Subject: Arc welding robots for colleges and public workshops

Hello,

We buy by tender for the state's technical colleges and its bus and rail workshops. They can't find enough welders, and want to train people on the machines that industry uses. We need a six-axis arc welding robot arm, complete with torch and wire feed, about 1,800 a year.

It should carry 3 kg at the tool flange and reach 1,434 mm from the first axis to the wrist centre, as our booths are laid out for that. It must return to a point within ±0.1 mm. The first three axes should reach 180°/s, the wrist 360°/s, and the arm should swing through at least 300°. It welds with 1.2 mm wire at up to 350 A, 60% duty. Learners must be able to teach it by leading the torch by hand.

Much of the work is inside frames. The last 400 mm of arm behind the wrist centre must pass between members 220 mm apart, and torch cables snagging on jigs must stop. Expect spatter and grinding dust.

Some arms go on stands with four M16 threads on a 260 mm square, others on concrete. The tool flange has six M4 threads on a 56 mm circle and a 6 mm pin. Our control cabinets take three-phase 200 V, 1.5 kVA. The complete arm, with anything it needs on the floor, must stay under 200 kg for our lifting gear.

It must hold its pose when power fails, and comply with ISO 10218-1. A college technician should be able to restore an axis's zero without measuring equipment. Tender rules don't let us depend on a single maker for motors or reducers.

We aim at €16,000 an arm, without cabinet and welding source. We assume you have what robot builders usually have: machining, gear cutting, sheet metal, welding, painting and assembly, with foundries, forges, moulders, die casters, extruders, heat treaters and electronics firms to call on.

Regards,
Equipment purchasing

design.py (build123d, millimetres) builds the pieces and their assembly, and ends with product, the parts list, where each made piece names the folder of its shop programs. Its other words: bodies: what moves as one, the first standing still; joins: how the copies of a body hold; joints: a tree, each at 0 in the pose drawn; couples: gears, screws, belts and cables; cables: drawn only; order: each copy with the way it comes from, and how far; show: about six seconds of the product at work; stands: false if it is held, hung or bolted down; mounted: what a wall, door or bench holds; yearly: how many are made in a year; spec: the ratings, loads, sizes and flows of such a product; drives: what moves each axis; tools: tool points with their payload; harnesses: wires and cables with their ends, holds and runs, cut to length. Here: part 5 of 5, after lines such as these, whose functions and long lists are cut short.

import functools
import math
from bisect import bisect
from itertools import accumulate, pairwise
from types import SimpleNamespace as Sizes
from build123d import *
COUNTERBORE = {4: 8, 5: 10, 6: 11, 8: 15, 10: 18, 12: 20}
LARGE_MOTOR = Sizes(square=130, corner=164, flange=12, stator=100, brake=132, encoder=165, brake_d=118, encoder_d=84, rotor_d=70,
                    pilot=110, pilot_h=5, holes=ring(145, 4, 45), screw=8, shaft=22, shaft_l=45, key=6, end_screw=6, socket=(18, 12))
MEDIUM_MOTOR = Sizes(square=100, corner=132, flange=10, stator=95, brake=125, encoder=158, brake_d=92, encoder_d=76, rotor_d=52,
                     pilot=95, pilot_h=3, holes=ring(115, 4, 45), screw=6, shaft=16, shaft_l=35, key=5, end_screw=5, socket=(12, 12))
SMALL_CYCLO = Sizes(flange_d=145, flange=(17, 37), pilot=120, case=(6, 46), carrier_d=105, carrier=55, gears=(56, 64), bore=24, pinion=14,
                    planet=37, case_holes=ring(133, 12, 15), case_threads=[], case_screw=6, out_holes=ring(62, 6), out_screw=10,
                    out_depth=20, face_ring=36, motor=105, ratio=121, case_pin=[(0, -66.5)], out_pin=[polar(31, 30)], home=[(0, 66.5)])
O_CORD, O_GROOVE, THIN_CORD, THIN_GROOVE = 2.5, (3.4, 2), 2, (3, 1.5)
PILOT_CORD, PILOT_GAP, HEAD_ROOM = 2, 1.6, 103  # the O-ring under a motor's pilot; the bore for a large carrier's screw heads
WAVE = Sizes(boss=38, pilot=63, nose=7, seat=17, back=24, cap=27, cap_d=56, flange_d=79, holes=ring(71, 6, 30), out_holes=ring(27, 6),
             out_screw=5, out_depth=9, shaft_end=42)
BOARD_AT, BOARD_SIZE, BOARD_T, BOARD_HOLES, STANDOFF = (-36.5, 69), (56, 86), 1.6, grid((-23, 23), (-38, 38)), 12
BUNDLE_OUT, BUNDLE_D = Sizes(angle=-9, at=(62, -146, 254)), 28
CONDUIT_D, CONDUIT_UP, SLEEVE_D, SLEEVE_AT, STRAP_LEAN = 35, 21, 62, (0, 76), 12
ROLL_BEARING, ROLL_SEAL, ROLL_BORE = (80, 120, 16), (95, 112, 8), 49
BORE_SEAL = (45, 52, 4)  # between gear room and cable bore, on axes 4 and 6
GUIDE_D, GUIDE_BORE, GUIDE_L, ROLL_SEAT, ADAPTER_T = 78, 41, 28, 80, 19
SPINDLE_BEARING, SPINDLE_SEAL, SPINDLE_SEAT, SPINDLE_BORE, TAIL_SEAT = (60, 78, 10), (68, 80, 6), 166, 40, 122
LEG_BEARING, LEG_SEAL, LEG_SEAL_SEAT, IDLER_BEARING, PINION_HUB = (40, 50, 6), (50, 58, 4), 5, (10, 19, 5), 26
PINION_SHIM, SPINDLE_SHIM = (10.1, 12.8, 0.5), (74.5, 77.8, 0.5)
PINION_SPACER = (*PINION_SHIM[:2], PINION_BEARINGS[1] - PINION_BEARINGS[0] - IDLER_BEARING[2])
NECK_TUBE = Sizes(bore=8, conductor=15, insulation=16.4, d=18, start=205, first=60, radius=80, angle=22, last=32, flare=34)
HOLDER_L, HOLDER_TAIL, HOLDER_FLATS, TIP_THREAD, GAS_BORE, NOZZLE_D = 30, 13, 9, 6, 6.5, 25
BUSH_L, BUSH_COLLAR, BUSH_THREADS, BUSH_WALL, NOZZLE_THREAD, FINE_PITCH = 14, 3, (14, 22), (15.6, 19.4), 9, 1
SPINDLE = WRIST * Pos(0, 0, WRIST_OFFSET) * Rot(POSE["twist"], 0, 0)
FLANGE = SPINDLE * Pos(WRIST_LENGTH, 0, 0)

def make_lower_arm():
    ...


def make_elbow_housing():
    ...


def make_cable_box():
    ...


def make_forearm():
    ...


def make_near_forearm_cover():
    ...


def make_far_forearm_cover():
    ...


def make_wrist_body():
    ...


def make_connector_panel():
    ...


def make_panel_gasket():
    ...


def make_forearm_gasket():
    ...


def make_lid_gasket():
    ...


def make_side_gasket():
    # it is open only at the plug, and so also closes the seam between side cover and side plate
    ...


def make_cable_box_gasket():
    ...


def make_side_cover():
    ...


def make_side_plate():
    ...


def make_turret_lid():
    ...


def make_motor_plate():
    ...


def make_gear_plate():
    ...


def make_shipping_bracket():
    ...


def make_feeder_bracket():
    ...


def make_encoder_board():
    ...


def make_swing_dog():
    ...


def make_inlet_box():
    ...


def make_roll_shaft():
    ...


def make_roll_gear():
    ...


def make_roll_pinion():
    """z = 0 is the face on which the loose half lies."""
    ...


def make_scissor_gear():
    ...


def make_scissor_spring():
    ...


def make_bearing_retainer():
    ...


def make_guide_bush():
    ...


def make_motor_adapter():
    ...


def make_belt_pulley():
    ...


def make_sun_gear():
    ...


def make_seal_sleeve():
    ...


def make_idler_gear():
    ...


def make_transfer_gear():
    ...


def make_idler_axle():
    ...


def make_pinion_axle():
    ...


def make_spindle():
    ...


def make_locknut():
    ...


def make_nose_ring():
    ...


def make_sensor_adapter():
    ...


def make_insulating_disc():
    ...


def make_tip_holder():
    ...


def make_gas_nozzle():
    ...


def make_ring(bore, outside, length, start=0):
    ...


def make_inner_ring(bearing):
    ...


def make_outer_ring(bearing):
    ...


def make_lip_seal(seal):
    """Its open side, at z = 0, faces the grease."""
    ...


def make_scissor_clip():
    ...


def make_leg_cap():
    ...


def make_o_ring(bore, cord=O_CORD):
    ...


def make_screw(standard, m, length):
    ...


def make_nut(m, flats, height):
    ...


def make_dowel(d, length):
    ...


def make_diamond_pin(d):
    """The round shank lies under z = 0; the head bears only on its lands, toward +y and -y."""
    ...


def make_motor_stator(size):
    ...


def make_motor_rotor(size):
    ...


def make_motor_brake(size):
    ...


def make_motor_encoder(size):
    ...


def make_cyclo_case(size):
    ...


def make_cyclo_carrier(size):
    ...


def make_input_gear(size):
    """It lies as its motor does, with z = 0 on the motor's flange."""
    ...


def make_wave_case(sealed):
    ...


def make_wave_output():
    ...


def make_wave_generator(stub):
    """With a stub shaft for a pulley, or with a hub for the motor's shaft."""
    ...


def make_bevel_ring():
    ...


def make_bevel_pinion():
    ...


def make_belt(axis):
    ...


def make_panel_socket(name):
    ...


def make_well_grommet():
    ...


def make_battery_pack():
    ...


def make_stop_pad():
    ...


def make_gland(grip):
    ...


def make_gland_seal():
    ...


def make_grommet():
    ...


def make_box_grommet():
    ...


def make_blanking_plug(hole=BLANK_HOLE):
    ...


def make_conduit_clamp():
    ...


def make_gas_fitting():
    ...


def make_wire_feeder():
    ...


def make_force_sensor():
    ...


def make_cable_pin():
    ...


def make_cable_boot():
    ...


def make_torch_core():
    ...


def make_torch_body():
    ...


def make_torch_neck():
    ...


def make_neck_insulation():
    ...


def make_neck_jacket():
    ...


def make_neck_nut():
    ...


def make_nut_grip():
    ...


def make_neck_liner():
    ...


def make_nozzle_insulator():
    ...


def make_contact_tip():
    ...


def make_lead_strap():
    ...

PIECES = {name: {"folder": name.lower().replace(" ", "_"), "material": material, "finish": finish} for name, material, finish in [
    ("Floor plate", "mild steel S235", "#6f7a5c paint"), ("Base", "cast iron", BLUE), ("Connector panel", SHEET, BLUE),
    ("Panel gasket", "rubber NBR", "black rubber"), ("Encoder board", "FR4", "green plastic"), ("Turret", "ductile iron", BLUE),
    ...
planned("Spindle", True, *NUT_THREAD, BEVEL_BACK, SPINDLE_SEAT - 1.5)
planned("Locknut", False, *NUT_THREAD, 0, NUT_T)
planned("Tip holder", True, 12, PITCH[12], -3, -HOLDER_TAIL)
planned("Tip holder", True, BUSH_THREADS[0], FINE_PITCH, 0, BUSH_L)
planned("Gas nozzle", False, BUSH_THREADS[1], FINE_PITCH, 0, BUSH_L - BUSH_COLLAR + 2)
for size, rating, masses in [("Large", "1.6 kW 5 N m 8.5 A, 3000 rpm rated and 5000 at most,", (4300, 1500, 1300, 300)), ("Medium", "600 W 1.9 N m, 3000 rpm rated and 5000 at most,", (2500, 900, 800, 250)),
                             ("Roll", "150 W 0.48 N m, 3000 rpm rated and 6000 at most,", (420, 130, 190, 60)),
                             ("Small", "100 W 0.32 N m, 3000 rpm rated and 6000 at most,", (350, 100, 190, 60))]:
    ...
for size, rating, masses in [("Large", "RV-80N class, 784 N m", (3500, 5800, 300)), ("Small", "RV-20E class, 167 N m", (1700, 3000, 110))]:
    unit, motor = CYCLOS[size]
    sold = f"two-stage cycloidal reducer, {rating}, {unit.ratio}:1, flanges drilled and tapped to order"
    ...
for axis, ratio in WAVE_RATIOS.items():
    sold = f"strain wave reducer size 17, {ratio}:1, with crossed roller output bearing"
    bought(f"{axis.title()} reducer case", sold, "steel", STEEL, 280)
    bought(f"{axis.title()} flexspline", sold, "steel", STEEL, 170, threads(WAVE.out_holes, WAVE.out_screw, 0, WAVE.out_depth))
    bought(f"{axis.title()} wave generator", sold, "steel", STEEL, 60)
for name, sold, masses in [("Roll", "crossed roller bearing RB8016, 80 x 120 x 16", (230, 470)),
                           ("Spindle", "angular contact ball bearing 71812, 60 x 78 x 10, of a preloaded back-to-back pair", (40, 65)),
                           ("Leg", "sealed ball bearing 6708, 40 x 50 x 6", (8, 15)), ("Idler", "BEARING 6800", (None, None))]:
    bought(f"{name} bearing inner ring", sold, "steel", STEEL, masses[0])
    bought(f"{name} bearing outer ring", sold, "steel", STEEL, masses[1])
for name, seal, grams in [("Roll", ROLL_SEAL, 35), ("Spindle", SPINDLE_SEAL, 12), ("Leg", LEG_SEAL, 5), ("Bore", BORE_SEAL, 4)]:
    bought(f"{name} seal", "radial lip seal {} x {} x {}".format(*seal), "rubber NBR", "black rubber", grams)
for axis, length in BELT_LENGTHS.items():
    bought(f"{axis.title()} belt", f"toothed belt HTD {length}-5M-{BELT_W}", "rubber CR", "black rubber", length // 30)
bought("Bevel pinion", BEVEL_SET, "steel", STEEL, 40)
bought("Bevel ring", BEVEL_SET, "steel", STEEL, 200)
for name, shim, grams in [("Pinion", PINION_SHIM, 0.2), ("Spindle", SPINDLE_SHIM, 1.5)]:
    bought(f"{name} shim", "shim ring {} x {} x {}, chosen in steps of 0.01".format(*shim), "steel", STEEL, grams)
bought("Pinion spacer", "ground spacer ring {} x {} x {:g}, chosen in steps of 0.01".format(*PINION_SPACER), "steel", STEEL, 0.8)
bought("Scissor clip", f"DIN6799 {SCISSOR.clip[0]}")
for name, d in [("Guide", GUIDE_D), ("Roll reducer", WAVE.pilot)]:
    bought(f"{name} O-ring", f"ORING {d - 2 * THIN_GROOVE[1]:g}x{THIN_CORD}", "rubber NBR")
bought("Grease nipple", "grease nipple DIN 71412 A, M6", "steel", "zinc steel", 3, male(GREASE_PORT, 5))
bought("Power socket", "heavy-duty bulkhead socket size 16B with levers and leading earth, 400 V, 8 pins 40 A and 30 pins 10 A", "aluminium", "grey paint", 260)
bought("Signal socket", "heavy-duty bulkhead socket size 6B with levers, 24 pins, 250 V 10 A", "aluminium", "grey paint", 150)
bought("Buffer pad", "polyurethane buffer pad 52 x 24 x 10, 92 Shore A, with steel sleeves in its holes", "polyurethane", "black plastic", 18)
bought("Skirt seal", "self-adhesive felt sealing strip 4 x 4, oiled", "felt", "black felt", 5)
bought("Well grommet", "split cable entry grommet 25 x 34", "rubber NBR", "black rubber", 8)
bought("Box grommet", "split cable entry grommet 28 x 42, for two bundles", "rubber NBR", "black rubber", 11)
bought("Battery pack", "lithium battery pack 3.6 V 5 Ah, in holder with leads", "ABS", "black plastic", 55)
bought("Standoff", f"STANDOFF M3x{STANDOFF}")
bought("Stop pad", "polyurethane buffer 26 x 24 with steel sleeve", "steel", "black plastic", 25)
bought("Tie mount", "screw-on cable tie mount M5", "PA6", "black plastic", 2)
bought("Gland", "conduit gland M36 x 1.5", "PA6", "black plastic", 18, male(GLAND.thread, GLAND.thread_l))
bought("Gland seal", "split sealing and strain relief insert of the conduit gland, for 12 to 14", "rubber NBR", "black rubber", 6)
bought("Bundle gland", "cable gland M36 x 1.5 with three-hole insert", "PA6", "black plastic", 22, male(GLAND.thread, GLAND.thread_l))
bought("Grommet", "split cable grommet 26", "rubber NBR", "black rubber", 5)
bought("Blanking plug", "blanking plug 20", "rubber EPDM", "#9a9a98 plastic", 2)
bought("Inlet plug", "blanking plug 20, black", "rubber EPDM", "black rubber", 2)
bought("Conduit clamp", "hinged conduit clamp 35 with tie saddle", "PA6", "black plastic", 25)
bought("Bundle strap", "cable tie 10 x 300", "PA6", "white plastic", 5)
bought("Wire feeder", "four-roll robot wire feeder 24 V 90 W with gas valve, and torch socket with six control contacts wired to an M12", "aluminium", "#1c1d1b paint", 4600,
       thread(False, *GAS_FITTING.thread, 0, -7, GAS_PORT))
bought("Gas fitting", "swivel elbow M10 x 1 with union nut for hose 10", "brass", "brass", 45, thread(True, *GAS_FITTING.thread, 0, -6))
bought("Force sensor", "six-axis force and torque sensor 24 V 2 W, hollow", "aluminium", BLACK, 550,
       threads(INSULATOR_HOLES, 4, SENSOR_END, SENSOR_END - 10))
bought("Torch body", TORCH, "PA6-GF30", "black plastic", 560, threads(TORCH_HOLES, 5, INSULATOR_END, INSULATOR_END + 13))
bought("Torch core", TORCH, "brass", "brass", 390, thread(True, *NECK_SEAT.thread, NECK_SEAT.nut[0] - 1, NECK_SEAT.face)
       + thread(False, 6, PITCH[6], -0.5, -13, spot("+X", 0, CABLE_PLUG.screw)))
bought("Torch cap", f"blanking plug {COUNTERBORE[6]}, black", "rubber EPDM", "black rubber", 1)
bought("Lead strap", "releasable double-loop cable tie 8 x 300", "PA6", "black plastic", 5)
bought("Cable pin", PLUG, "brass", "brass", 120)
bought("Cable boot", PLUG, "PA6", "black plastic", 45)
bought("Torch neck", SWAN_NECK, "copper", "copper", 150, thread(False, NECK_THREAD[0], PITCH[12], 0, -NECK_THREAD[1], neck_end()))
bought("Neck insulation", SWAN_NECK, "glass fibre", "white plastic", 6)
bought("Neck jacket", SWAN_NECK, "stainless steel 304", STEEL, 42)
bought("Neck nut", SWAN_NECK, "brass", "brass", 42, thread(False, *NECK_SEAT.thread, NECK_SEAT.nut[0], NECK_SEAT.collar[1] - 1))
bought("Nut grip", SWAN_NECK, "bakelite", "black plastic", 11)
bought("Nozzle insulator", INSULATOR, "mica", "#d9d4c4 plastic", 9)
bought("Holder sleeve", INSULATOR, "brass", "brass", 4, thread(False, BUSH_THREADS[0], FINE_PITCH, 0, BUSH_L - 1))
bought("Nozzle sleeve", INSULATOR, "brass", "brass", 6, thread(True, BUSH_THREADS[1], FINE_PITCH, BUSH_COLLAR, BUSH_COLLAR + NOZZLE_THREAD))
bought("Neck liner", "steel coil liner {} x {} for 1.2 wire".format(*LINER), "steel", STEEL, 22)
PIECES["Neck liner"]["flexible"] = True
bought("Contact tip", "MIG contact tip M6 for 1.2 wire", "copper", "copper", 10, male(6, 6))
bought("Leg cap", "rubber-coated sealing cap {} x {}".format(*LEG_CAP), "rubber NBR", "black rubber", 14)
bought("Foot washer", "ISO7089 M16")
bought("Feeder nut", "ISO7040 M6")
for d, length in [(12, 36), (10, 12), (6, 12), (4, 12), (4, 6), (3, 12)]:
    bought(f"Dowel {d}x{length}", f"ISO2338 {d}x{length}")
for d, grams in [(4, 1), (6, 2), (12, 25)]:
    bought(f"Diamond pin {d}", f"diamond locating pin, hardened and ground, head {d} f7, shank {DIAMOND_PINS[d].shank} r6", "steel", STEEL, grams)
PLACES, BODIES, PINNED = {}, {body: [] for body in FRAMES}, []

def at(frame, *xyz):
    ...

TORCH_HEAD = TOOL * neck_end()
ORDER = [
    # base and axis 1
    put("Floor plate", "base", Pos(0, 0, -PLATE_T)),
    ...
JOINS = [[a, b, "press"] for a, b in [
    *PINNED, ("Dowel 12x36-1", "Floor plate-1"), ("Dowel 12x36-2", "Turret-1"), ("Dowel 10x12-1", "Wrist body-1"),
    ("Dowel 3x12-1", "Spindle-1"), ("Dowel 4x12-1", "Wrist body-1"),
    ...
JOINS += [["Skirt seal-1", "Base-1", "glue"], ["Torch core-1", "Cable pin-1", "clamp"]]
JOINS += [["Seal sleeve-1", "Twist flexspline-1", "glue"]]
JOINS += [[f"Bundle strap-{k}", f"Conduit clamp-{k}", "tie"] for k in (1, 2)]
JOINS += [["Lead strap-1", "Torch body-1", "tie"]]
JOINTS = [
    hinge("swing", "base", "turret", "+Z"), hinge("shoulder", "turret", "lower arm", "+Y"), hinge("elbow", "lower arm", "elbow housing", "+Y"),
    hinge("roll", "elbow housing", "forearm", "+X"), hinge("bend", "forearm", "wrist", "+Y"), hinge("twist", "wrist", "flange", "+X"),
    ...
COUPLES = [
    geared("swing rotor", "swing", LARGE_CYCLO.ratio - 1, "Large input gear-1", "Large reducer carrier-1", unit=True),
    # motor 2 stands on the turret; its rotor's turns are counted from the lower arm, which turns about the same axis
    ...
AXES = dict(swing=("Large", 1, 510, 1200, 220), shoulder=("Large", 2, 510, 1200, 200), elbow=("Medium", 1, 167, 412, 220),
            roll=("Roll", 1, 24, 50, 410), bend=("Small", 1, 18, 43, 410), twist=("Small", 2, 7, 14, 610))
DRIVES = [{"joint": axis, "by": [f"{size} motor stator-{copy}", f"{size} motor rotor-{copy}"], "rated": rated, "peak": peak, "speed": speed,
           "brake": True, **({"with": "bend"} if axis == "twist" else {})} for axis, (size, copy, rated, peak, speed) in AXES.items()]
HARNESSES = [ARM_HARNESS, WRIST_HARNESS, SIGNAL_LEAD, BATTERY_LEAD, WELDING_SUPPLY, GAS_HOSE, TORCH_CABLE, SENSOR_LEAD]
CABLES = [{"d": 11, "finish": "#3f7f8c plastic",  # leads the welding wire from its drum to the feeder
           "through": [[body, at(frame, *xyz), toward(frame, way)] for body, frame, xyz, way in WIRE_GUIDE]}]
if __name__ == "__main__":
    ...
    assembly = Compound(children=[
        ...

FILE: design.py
        *[place * make_screw("ISO4762", 10, 30) for place in PLACES["Cap screw M10x30"]],  # Cap screw M10x30
        PLACES["Swing dog"][0] * make_swing_dog(),  # Swing dog-1
        *[place * make_screw("ISO4762", 12, 30) for place in PLACES["Cap screw M12x30"]],  # Cap screw M12x30
        PLACES["Well grommet"][0] * make_well_grommet(),  # Well grommet-1
        *[place * make_o_ring(LARGE_MOTOR.pilot - 2 * PILOT_CORD - 1, PILOT_CORD) for place in PLACES["Large pilot O-ring"]],  # Large pilot O-ring
        *[place * make_motor_stator("Large") for place in PLACES["Large motor stator"]],  # Large motor stator
        *[place * make_motor_rotor("Large") for place in PLACES["Large motor rotor"]],  # Large motor rotor
        *[place * make_motor_brake("Large") for place in PLACES["Large motor brake"]],  # Large motor brake
        *[place * make_motor_encoder("Large") for place in PLACES["Large motor encoder"]],  # Large motor encoder
        *[place * make_input_gear("Large") for place in PLACES["Large input gear"]],  # Large input gear
        *[place * make_screw("ISO4762", 6, 70) for place in PLACES["Cap screw M6x70"]],  # Cap screw M6x70
        *[place * make_screw("ISO4762", 8, 25) for place in PLACES["Cap screw M8x25"]],  # Cap screw M8x25
        PLACES["Cap screw M10x12"][0] * make_screw("ISO4762", 10, 12),  # Cap screw M10x12-1
        *[place * make_screw("ISO4762", 6, 6) for place in PLACES["Cap screw M6x6"]],  # Cap screw M6x6
        *[place * make_gland(CONDUIT_D) for place in PLACES["Gland"]],  # Gland
        *[place * make_gland_seal() for place in PLACES["Gland seal"]],  # Gland seal
        *[place * make_gland(BUNDLE_D) for place in PLACES["Bundle gland"]],  # Bundle gland
        PLACES["Lower arm"][0] * make_lower_arm(),  # Lower arm-1
        *[place * make_conduit_clamp() for place in PLACES["Conduit clamp"]],  # Conduit clamp
        *[place * make_screw("ISO4762", 6, 20) for place in PLACES["Cap screw M6x20"]],  # Cap screw M6x20
        *[place * make_ring(SLEEVE_D, SLEEVE_D + 4, 10, -5) for place in PLACES["Bundle strap"]],  # Bundle strap
        PLACES["Elbow housing"][0] * make_elbow_housing(),  # Elbow housing-1
        PLACES["Small reducer case"][0] * make_cyclo_case("Small"),  # Small reducer case-1
        PLACES["Small reducer carrier"][0] * make_cyclo_carrier("Small"),  # Small reducer carrier-1
        PLACES["Small case O-ring"][0] * make_o_ring(SMALL_CYCLO.pilot - 2 * O_GROOVE[1]),  # Small case O-ring-1
        PLACES["Small face O-ring"][0] * make_o_ring(SMALL_CYCLO.face_ring),  # Small face O-ring-1
        *[place * make_screw("ISO4762", 6, 35) for place in PLACES["Cap screw M6x35"]],  # Cap screw M6x35
        *[place * make_stop_pad() for place in PLACES["Stop pad"]],  # Stop pad
        *[place * make_grommet() for place in PLACES["Grommet"]],  # Grommet

        PLACES["Roll shaft"][0] * make_roll_shaft(),  # Roll shaft-1
        PLACES["Roll bearing outer ring"][0] * make_outer_ring(ROLL_BEARING),  # Roll bearing outer ring-1
        PLACES["Roll bearing inner ring"][0] * make_inner_ring(ROLL_BEARING),  # Roll bearing inner ring-1
        PLACES["Roll gear"][0] * make_roll_gear(),  # Roll gear-1
        *[place * make_screw("ISO4762", 5, 40) for place in PLACES["Cap screw M5x40"]],  # Cap screw M5x40
        *[place * make_lip_seal(BORE_SEAL) for place in PLACES["Bore seal"]],  # Bore seal
        PLACES["Bearing retainer"][0] * make_bearing_retainer(),  # Bearing retainer-1
        PLACES["Roll seal"][0] * make_lip_seal(ROLL_SEAL),  # Roll seal-1
        *[place * make_screw("ISO4762", 10, 35) for place in PLACES["Cap screw M10x35"]],  # Cap screw M10x35
        PLACES["Small pilot O-ring"][0] * make_o_ring(MEDIUM_MOTOR.pilot - 2 * PILOT_CORD - 1, PILOT_CORD),  # Small pilot O-ring-1
        PLACES["Medium motor stator"][0] * make_motor_stator("Medium"),  # Medium motor stator-1
        PLACES["Medium motor rotor"][0] * make_motor_rotor("Medium"),  # Medium motor rotor-1
        PLACES["Medium motor brake"][0] * make_motor_brake("Medium"),  # Medium motor brake-1
        PLACES["Medium motor encoder"][0] * make_motor_encoder("Medium"),  # Medium motor encoder-1
        PLACES["Small input gear"][0] * make_input_gear("Small"),  # Small input gear-1
        PLACES["Cap screw M5x20"][0] * make_screw("ISO4762", 5, 20),  # Cap screw M5x20-1
        PLACES["Forearm"][0] * make_forearm(),  # Forearm-1
        PLACES["Wrist body"][0] * make_wrist_body(),  # Wrist body-1
        PLACES["Dowel 10x12"][0] * make_dowel(10, 12),  # Dowel 10x12-1
        PLACES["Set screw M6x6"][0] * make_screw("ISO4026", 6, 6),  # Set screw M6x6-1
        PLACES["Spindle shim"][0] * make_ring(*SPINDLE_SHIM),  # Spindle shim-1
        PLACES["Spindle"][0] * make_spindle(),  # Spindle-1
        *[place * make_outer_ring(SPINDLE_BEARING) for place in PLACES["Spindle bearing outer ring"]],  # Spindle bearing outer ring
        *[place * make_inner_ring(SPINDLE_BEARING) for place in PLACES["Spindle bearing inner ring"]],  # Spindle bearing inner ring
        PLACES["Locknut"][0] * make_locknut(),  # Locknut-1
        PLACES["Set screw M3x4"][0] * make_screw("ISO4026", 3, 4),  # Set screw M3x4-1
        PLACES["Bevel ring"][0] * make_bevel_ring(),  # Bevel ring-1
        PLACES["Dowel 3x12"][0] * make_dowel(3, 12),  # Dowel 3x12-1
        PLACES["Nose ring"][0] * make_nose_ring(),  # Nose ring-1
        *[place * make_screw("ISO4762", 4, 20) for place in PLACES["Cap screw M4x20"]],  # Cap screw M4x20
        PLACES["Spindle seal"][0] * make_lip_seal(SPINDLE_SEAL),  # Spindle seal-1
        PLACES["Leg bearing outer ring"][0] * make_outer_ring(LEG_BEARING),  # Leg bearing outer ring-1
        PLACES["Leg bearing inner ring"][0] * make_inner_ring(LEG_BEARING),  # Leg bearing inner ring-1
        *[place * make_dowel(4, 12) for place in PLACES["Dowel 4x12"]],  # Dowel 4x12
        PLACES["Diamond pin 4"][0] * make_diamond_pin(4),  # Diamond pin 4-1
        PLACES["Gear plate"][0] * make_gear_plate(),  # Gear plate-1
        PLACES["Leg seal"][0] * make_lip_seal(LEG_SEAL),  # Leg seal-1
        *[place * make_idler_gear() for place in PLACES["Idler gear"]],  # Idler gear
        *[place * make_outer_ring(IDLER_BEARING) for place in PLACES["Idler bearing outer ring"]],  # Idler bearing outer ring
        *[place * make_inner_ring(IDLER_BEARING) for place in PLACES["Idler bearing inner ring"]],  # Idler bearing inner ring
        *[place * make_idler_axle() for place in PLACES["Idler axle"]],  # Idler axle
        *[place * make_screw("ISO7380", 6, 12) for place in PLACES["Button screw M6x12"]],  # Button screw M6x12
        PLACES["Bevel pinion"][0] * make_bevel_pinion(),  # Bevel pinion-1
        PLACES["Transfer gear"][0] * make_transfer_gear(),  # Transfer gear-1
        PLACES["Pinion spacer"][0] * make_ring(*PINION_SPACER),  # Pinion spacer-1
        PLACES["Pinion shim"][0] * make_ring(*PINION_SHIM),  # Pinion shim-1
        PLACES["Pinion axle"][0] * make_pinion_axle(),  # Pinion axle-1
        *[place * make_screw("ISO10642", 4, 16) for place in PLACES["Countersunk screw M4x16"]],  # Countersunk screw M4x16
        PLACES["Bend reducer case"][0] * make_wave_case(False),  # Bend reducer case-1
        PLACES["Bend flexspline"][0] * make_wave_output(),  # Bend flexspline-1
        PLACES["Bend wave generator"][0] * make_wave_generator(True),  # Bend wave generator-1
        *[place * make_screw("ISO4762", 4, 16) for place in PLACES["Cap screw M4x16"]],  # Cap screw M4x16
        *[place * make_screw("ISO4762", 5, 12) for place in PLACES["Cap screw M5x12"]],  # Cap screw M5x12
        PLACES["Leg cap"][0] * make_leg_cap(),  # Leg cap-1
        PLACES["Twist reducer case"][0] * make_wave_case(False),  # Twist reducer case-1
        PLACES["Twist flexspline"][0] * make_wave_output(),  # Twist flexspline-1
        PLACES["Twist wave generator"][0] * make_wave_generator(True),  # Twist wave generator-1
        PLACES["Seal sleeve"][0] * make_seal_sleeve(),  # Seal sleeve-1
        PLACES["Sun gear"][0] * make_sun_gear(),  # Sun gear-1
        PLACES["Bend belt"][0] * make_belt("bend"),  # Bend belt-1
        *[place * make_motor_plate() for place in PLACES["Motor plate"]],  # Motor plate
        *[place * make_motor_stator("Small") for place in PLACES["Small motor stator"]],  # Small motor stator
        *[place * make_motor_rotor("Small") for place in PLACES["Small motor rotor"]],  # Small motor rotor
        *[place * make_motor_brake("Small") for place in PLACES["Small motor brake"]],  # Small motor brake
        *[place * make_motor_encoder("Small") for place in PLACES["Small motor encoder"]],  # Small motor encoder
        *[place * make_screw("ISO4762", 4, 10) for place in PLACES["Cap screw M4x10"]],  # Cap screw M4x10
        *[place * make_screw("ISO4762", 4, 12) for place in PLACES["Cap screw M4x12"]],  # Cap screw M4x12
        *[place * make_belt_pulley() for place in PLACES["Belt pulley"]],  # Belt pulley
        *[place * make_screw("ISO4026", 4, 8) for place in PLACES["Set screw M4x8"]],  # Set screw M4x8
        PLACES["Twist belt"][0] * make_belt("twist"),  # Twist belt-1
        *[place * make_screw("ISO4762", 6, 80) for place in PLACES["Cap screw M6x80"]],  # Cap screw M6x80
        PLACES["Guide bush"][0] * make_guide_bush(),  # Guide bush-1
        PLACES["Guide O-ring"][0] * make_o_ring(GUIDE_D - 2 * THIN_GROOVE[1], THIN_CORD),  # Guide O-ring-1
        PLACES["Roll reducer case"][0] * make_wave_case(True),  # Roll reducer case-1
        PLACES["Roll flexspline"][0] * make_wave_output(),  # Roll flexspline-1
        PLACES["Roll wave generator"][0] * make_wave_generator(False),  # Roll wave generator-1
        PLACES["Roll reducer O-ring"][0] * make_o_ring(WAVE.pilot - 2 * THIN_GROOVE[1], THIN_CORD),  # Roll reducer O-ring-1
        PLACES["Roll pinion"][0] * make_roll_pinion(),  # Roll pinion-1
        PLACES["Scissor spring"][0] * make_scissor_spring(),  # Scissor spring-1
        PLACES["Scissor gear"][0] * make_scissor_gear(),  # Scissor gear-1
        PLACES["Dowel 4x6"][0] * make_dowel(4, 6),  # Dowel 4x6-1
        PLACES["Scissor clip"][0] * make_scissor_clip(),  # Scissor clip-1
        PLACES["Motor adapter"][0] * make_motor_adapter(),  # Motor adapter-1
        *[place * make_screw("ISO4762", 4, 35) for place in PLACES["Cap screw M4x35"]],  # Cap screw M4x35
        PLACES["Feeder bracket"][0] * make_feeder_bracket(),  # Feeder bracket-1
        *[place * make_screw("ISO4762", 6, 16) for place in PLACES["Cap screw M6x16"]],  # Cap screw M6x16
        PLACES["Roll motor stator"][0] * make_motor_stator("Roll"),  # Roll motor stator-1
        PLACES["Roll motor rotor"][0] * make_motor_rotor("Roll"),  # Roll motor rotor-1
        PLACES["Roll motor brake"][0] * make_motor_brake("Roll"),  # Roll motor brake-1
        PLACES["Roll motor encoder"][0] * make_motor_encoder("Roll"),  # Roll motor encoder-1
        PLACES["Box grommet"][0] * make_box_grommet(),  # Box grommet-1
        PLACES["Cable box gasket"][0] * make_cable_box_gasket(),  # Cable box gasket-1
        PLACES["Wire feeder"][0] * make_wire_feeder(),  # Wire feeder-1
        PLACES["Gas fitting"][0] * make_gas_fitting(),  # Gas fitting-1
        *[place * make_nut(6, 10, 5.2) for place in PLACES["Feeder nut"]],  # Feeder nut
        PLACES["Sensor adapter"][0] * make_sensor_adapter(),  # Sensor adapter-1
        PLACES["Force sensor"][0] * make_force_sensor(),  # Force sensor-1
        PLACES["Torch body"][0] * make_torch_body(),  # Torch body-1
        PLACES["Torch core"][0] * make_torch_core(),  # Torch core-1
        PLACES["Insulating disc"][0] * make_insulating_disc(),  # Insulating disc-1
        *[place * make_screw("ISO4762", 5, 16) for place in PLACES["Cap screw M5x16"]],  # Cap screw M5x16
        PLACES["Cable boot"][0] * make_cable_boot(),  # Cable boot-1
        PLACES["Cable pin"][0] * make_cable_pin(),  # Cable pin-1
        PLACES["Lead strap"][0] * make_lead_strap(),  # Lead strap-1
        PLACES["Torch cap"][0] * make_blanking_plug(COUNTERBORE[6]),  # Torch cap-1
        PLACES["Torch neck"][0] * make_torch_neck(),  # Torch neck-1
        PLACES["Neck insulation"][0] * make_neck_insulation(),  # Neck insulation-1
        PLACES["Neck jacket"][0] * make_neck_jacket(),  # Neck jacket-1
        PLACES["Neck nut"][0] * make_neck_nut(),  # Neck nut-1
        PLACES["Nut grip"][0] * make_nut_grip(),  # Nut grip-1
        PLACES["Tip holder"][0] * make_tip_holder(),  # Tip holder-1
        PLACES["Neck liner"][0] * make_neck_liner(),  # Neck liner-1
        PLACES["Contact tip"][0] * make_contact_tip(),  # Contact tip-1
        PLACES["Nozzle insulator"][0] * make_nozzle_insulator(),  # Nozzle insulator-1
        PLACES["Holder sleeve"][0] * make_ring(BUSH_THREADS[0], BUSH_WALL[0], BUSH_L - 1),  # Holder sleeve-1
        PLACES["Nozzle sleeve"][0] * make_ring(BUSH_WALL[1], BUSH_THREADS[1], NOZZLE_THREAD, BUSH_COLLAR),  # Nozzle sleeve-1
        PLACES["Gas nozzle"][0] * make_gas_nozzle(),  # Gas nozzle-1
        PLACES["Panel gasket"][0] * make_panel_gasket(),  # Panel gasket-1
        PLACES["Connector panel"][0] * make_connector_panel(),  # Connector panel-1
        *[place * make_ring(3, 4.2, STANDOFF) for place in PLACES["Standoff"]],  # Standoff
        PLACES["Encoder board"][0] * make_encoder_board(),  # Encoder board-1
        *[place * make_screw("ISO7380", 3, 6) for place in PLACES["Button screw M3x6"]],  # Button screw M3x6
        PLACES["Battery pack"][0] * make_battery_pack(),  # Battery pack-1
        PLACES["Button screw M4x5"][0] * make_screw("ISO7380", 4, 5),  # Button screw M4x5-1
        PLACES["Power socket"][0] * make_panel_socket("Power"),  # Power socket-1
        PLACES["Signal socket"][0] * make_panel_socket("Signal"),  # Signal socket-1
        *[place * make_screw("ISO4762", 4, 8) for place in PLACES["Cap screw M4x8"]],  # Cap screw M4x8
        *[place * make_screw("ISO7380", 5, 12) for place in PLACES["Button screw M5x12"]],  # Button screw M5x12
        PLACES["Lid gasket"][0] * make_lid_gasket(),  # Lid gasket-1
        PLACES["Turret lid"][0] * make_turret_lid(),  # Turret lid-1
        PLACES["Inlet box"][0] * make_inlet_box(),  # Inlet box-1
        PLACES["Inlet plug"][0] * make_blanking_plug(),  # Inlet plug-1
        PLACES["Side gasket"][0] * make_side_gasket(),  # Side gasket-1
        PLACES["Side cover"][0] * make_side_cover(),  # Side cover-1
        PLACES["Side plate"][0] * make_side_plate(),  # Side plate-1
        PLACES["Blanking plug"][0] * make_blanking_plug(),  # Blanking plug-1
        PLACES["Shipping bracket"][0] * make_shipping_bracket(),  # Shipping bracket-1
        PLACES["Cable box"][0] * make_cable_box(),  # Cable box-1
        *[place * make_screw("ISO4762", 5, 50) for place in PLACES["Cap screw M5x50"]],  # Cap screw M5x50
        *[place * make_forearm_gasket() for place in PLACES["Forearm gasket"]],  # Forearm gasket
        PLACES["Near forearm cover"][0] * make_near_forearm_cover(),  # Near forearm cover-1
        PLACES["Far forearm cover"][0] * make_far_forearm_cover(),  # Far forearm cover-1
    ])

WELD = [(0.5, False, (-28, -3, -16, 6, 10, 8)), (0.5, False, (-31.9, 8.3, -3.7, 45.6, -7.4, 26.3)),
        (0.55, True, (-21, 2.3, 2.9, 48, -12, 34)), (0.55, True, (-8.3, -1.6, 6.9, 48.3, -17.1, 45.4)),
        (0.55, True, (5.2, -2.2, 7.8, 44.8, -22.5, 61.1)), (0.55, True, (17.9, 0.5, 5.8, 33.8, -27.2, 83.5)),
        (0.7, False, (32.1, 14.7, -13.1, -44, -2.3, -38.6)), (0.5, True, (28, 23.7, -24.9, -41.9, -1.9, -45.2)),
        (0.5, True, (24.8, 32.8, -38.3, -38.4, 0, -52.5)), (0.7, False, (15, -12, -50, -14, 40, -130)), (0.7, False, (0, 0, 0, 0, 0, 0))]

product = {
    "name": "Six-axis arc welding robot",
    "yearly": 1800,
    "pieces": PIECES,
    "bodies": BODIES,
    "joins": JOINS,
    "joints": JOINTS,
    "couples": COUPLES,
    "drives": DRIVES,
    "tools": [{"on": "Spindle-1", "at": at(FLANGE, 0, 0, 0), "payload_kg": 3}],
    "harnesses": HARNESSES,
    "cables": CABLES,
    "order": ORDER,
    "stands": False,
    "mounted": ["Floor plate-1"],
    "show": [{"move": dict(zip(AXES, angles)), "seconds": seconds, "steady": welding} for seconds, welding, angles in WELD],
    "spec": {"grams": 130000 + 38000 + 5500 + 2300 + 3500,  # the arm; estimated: floor plate, feeder, sensor with torch, welding cables
             "volts": 200, "watts": 1500, "mates": [["Spindle-1", "PCD 56"], ["Base-1", "holes 260"]],
             "flows": [{"of": "argon", "bar": 0.1, "in": at(FLANGE, NECK_TUBE.start + 5, 3, 0),
                        "out": at(SPINDLE * TORCH_HEAD, 5, 0, HOLDER_L + 24), "bore": 1.5}]},
}
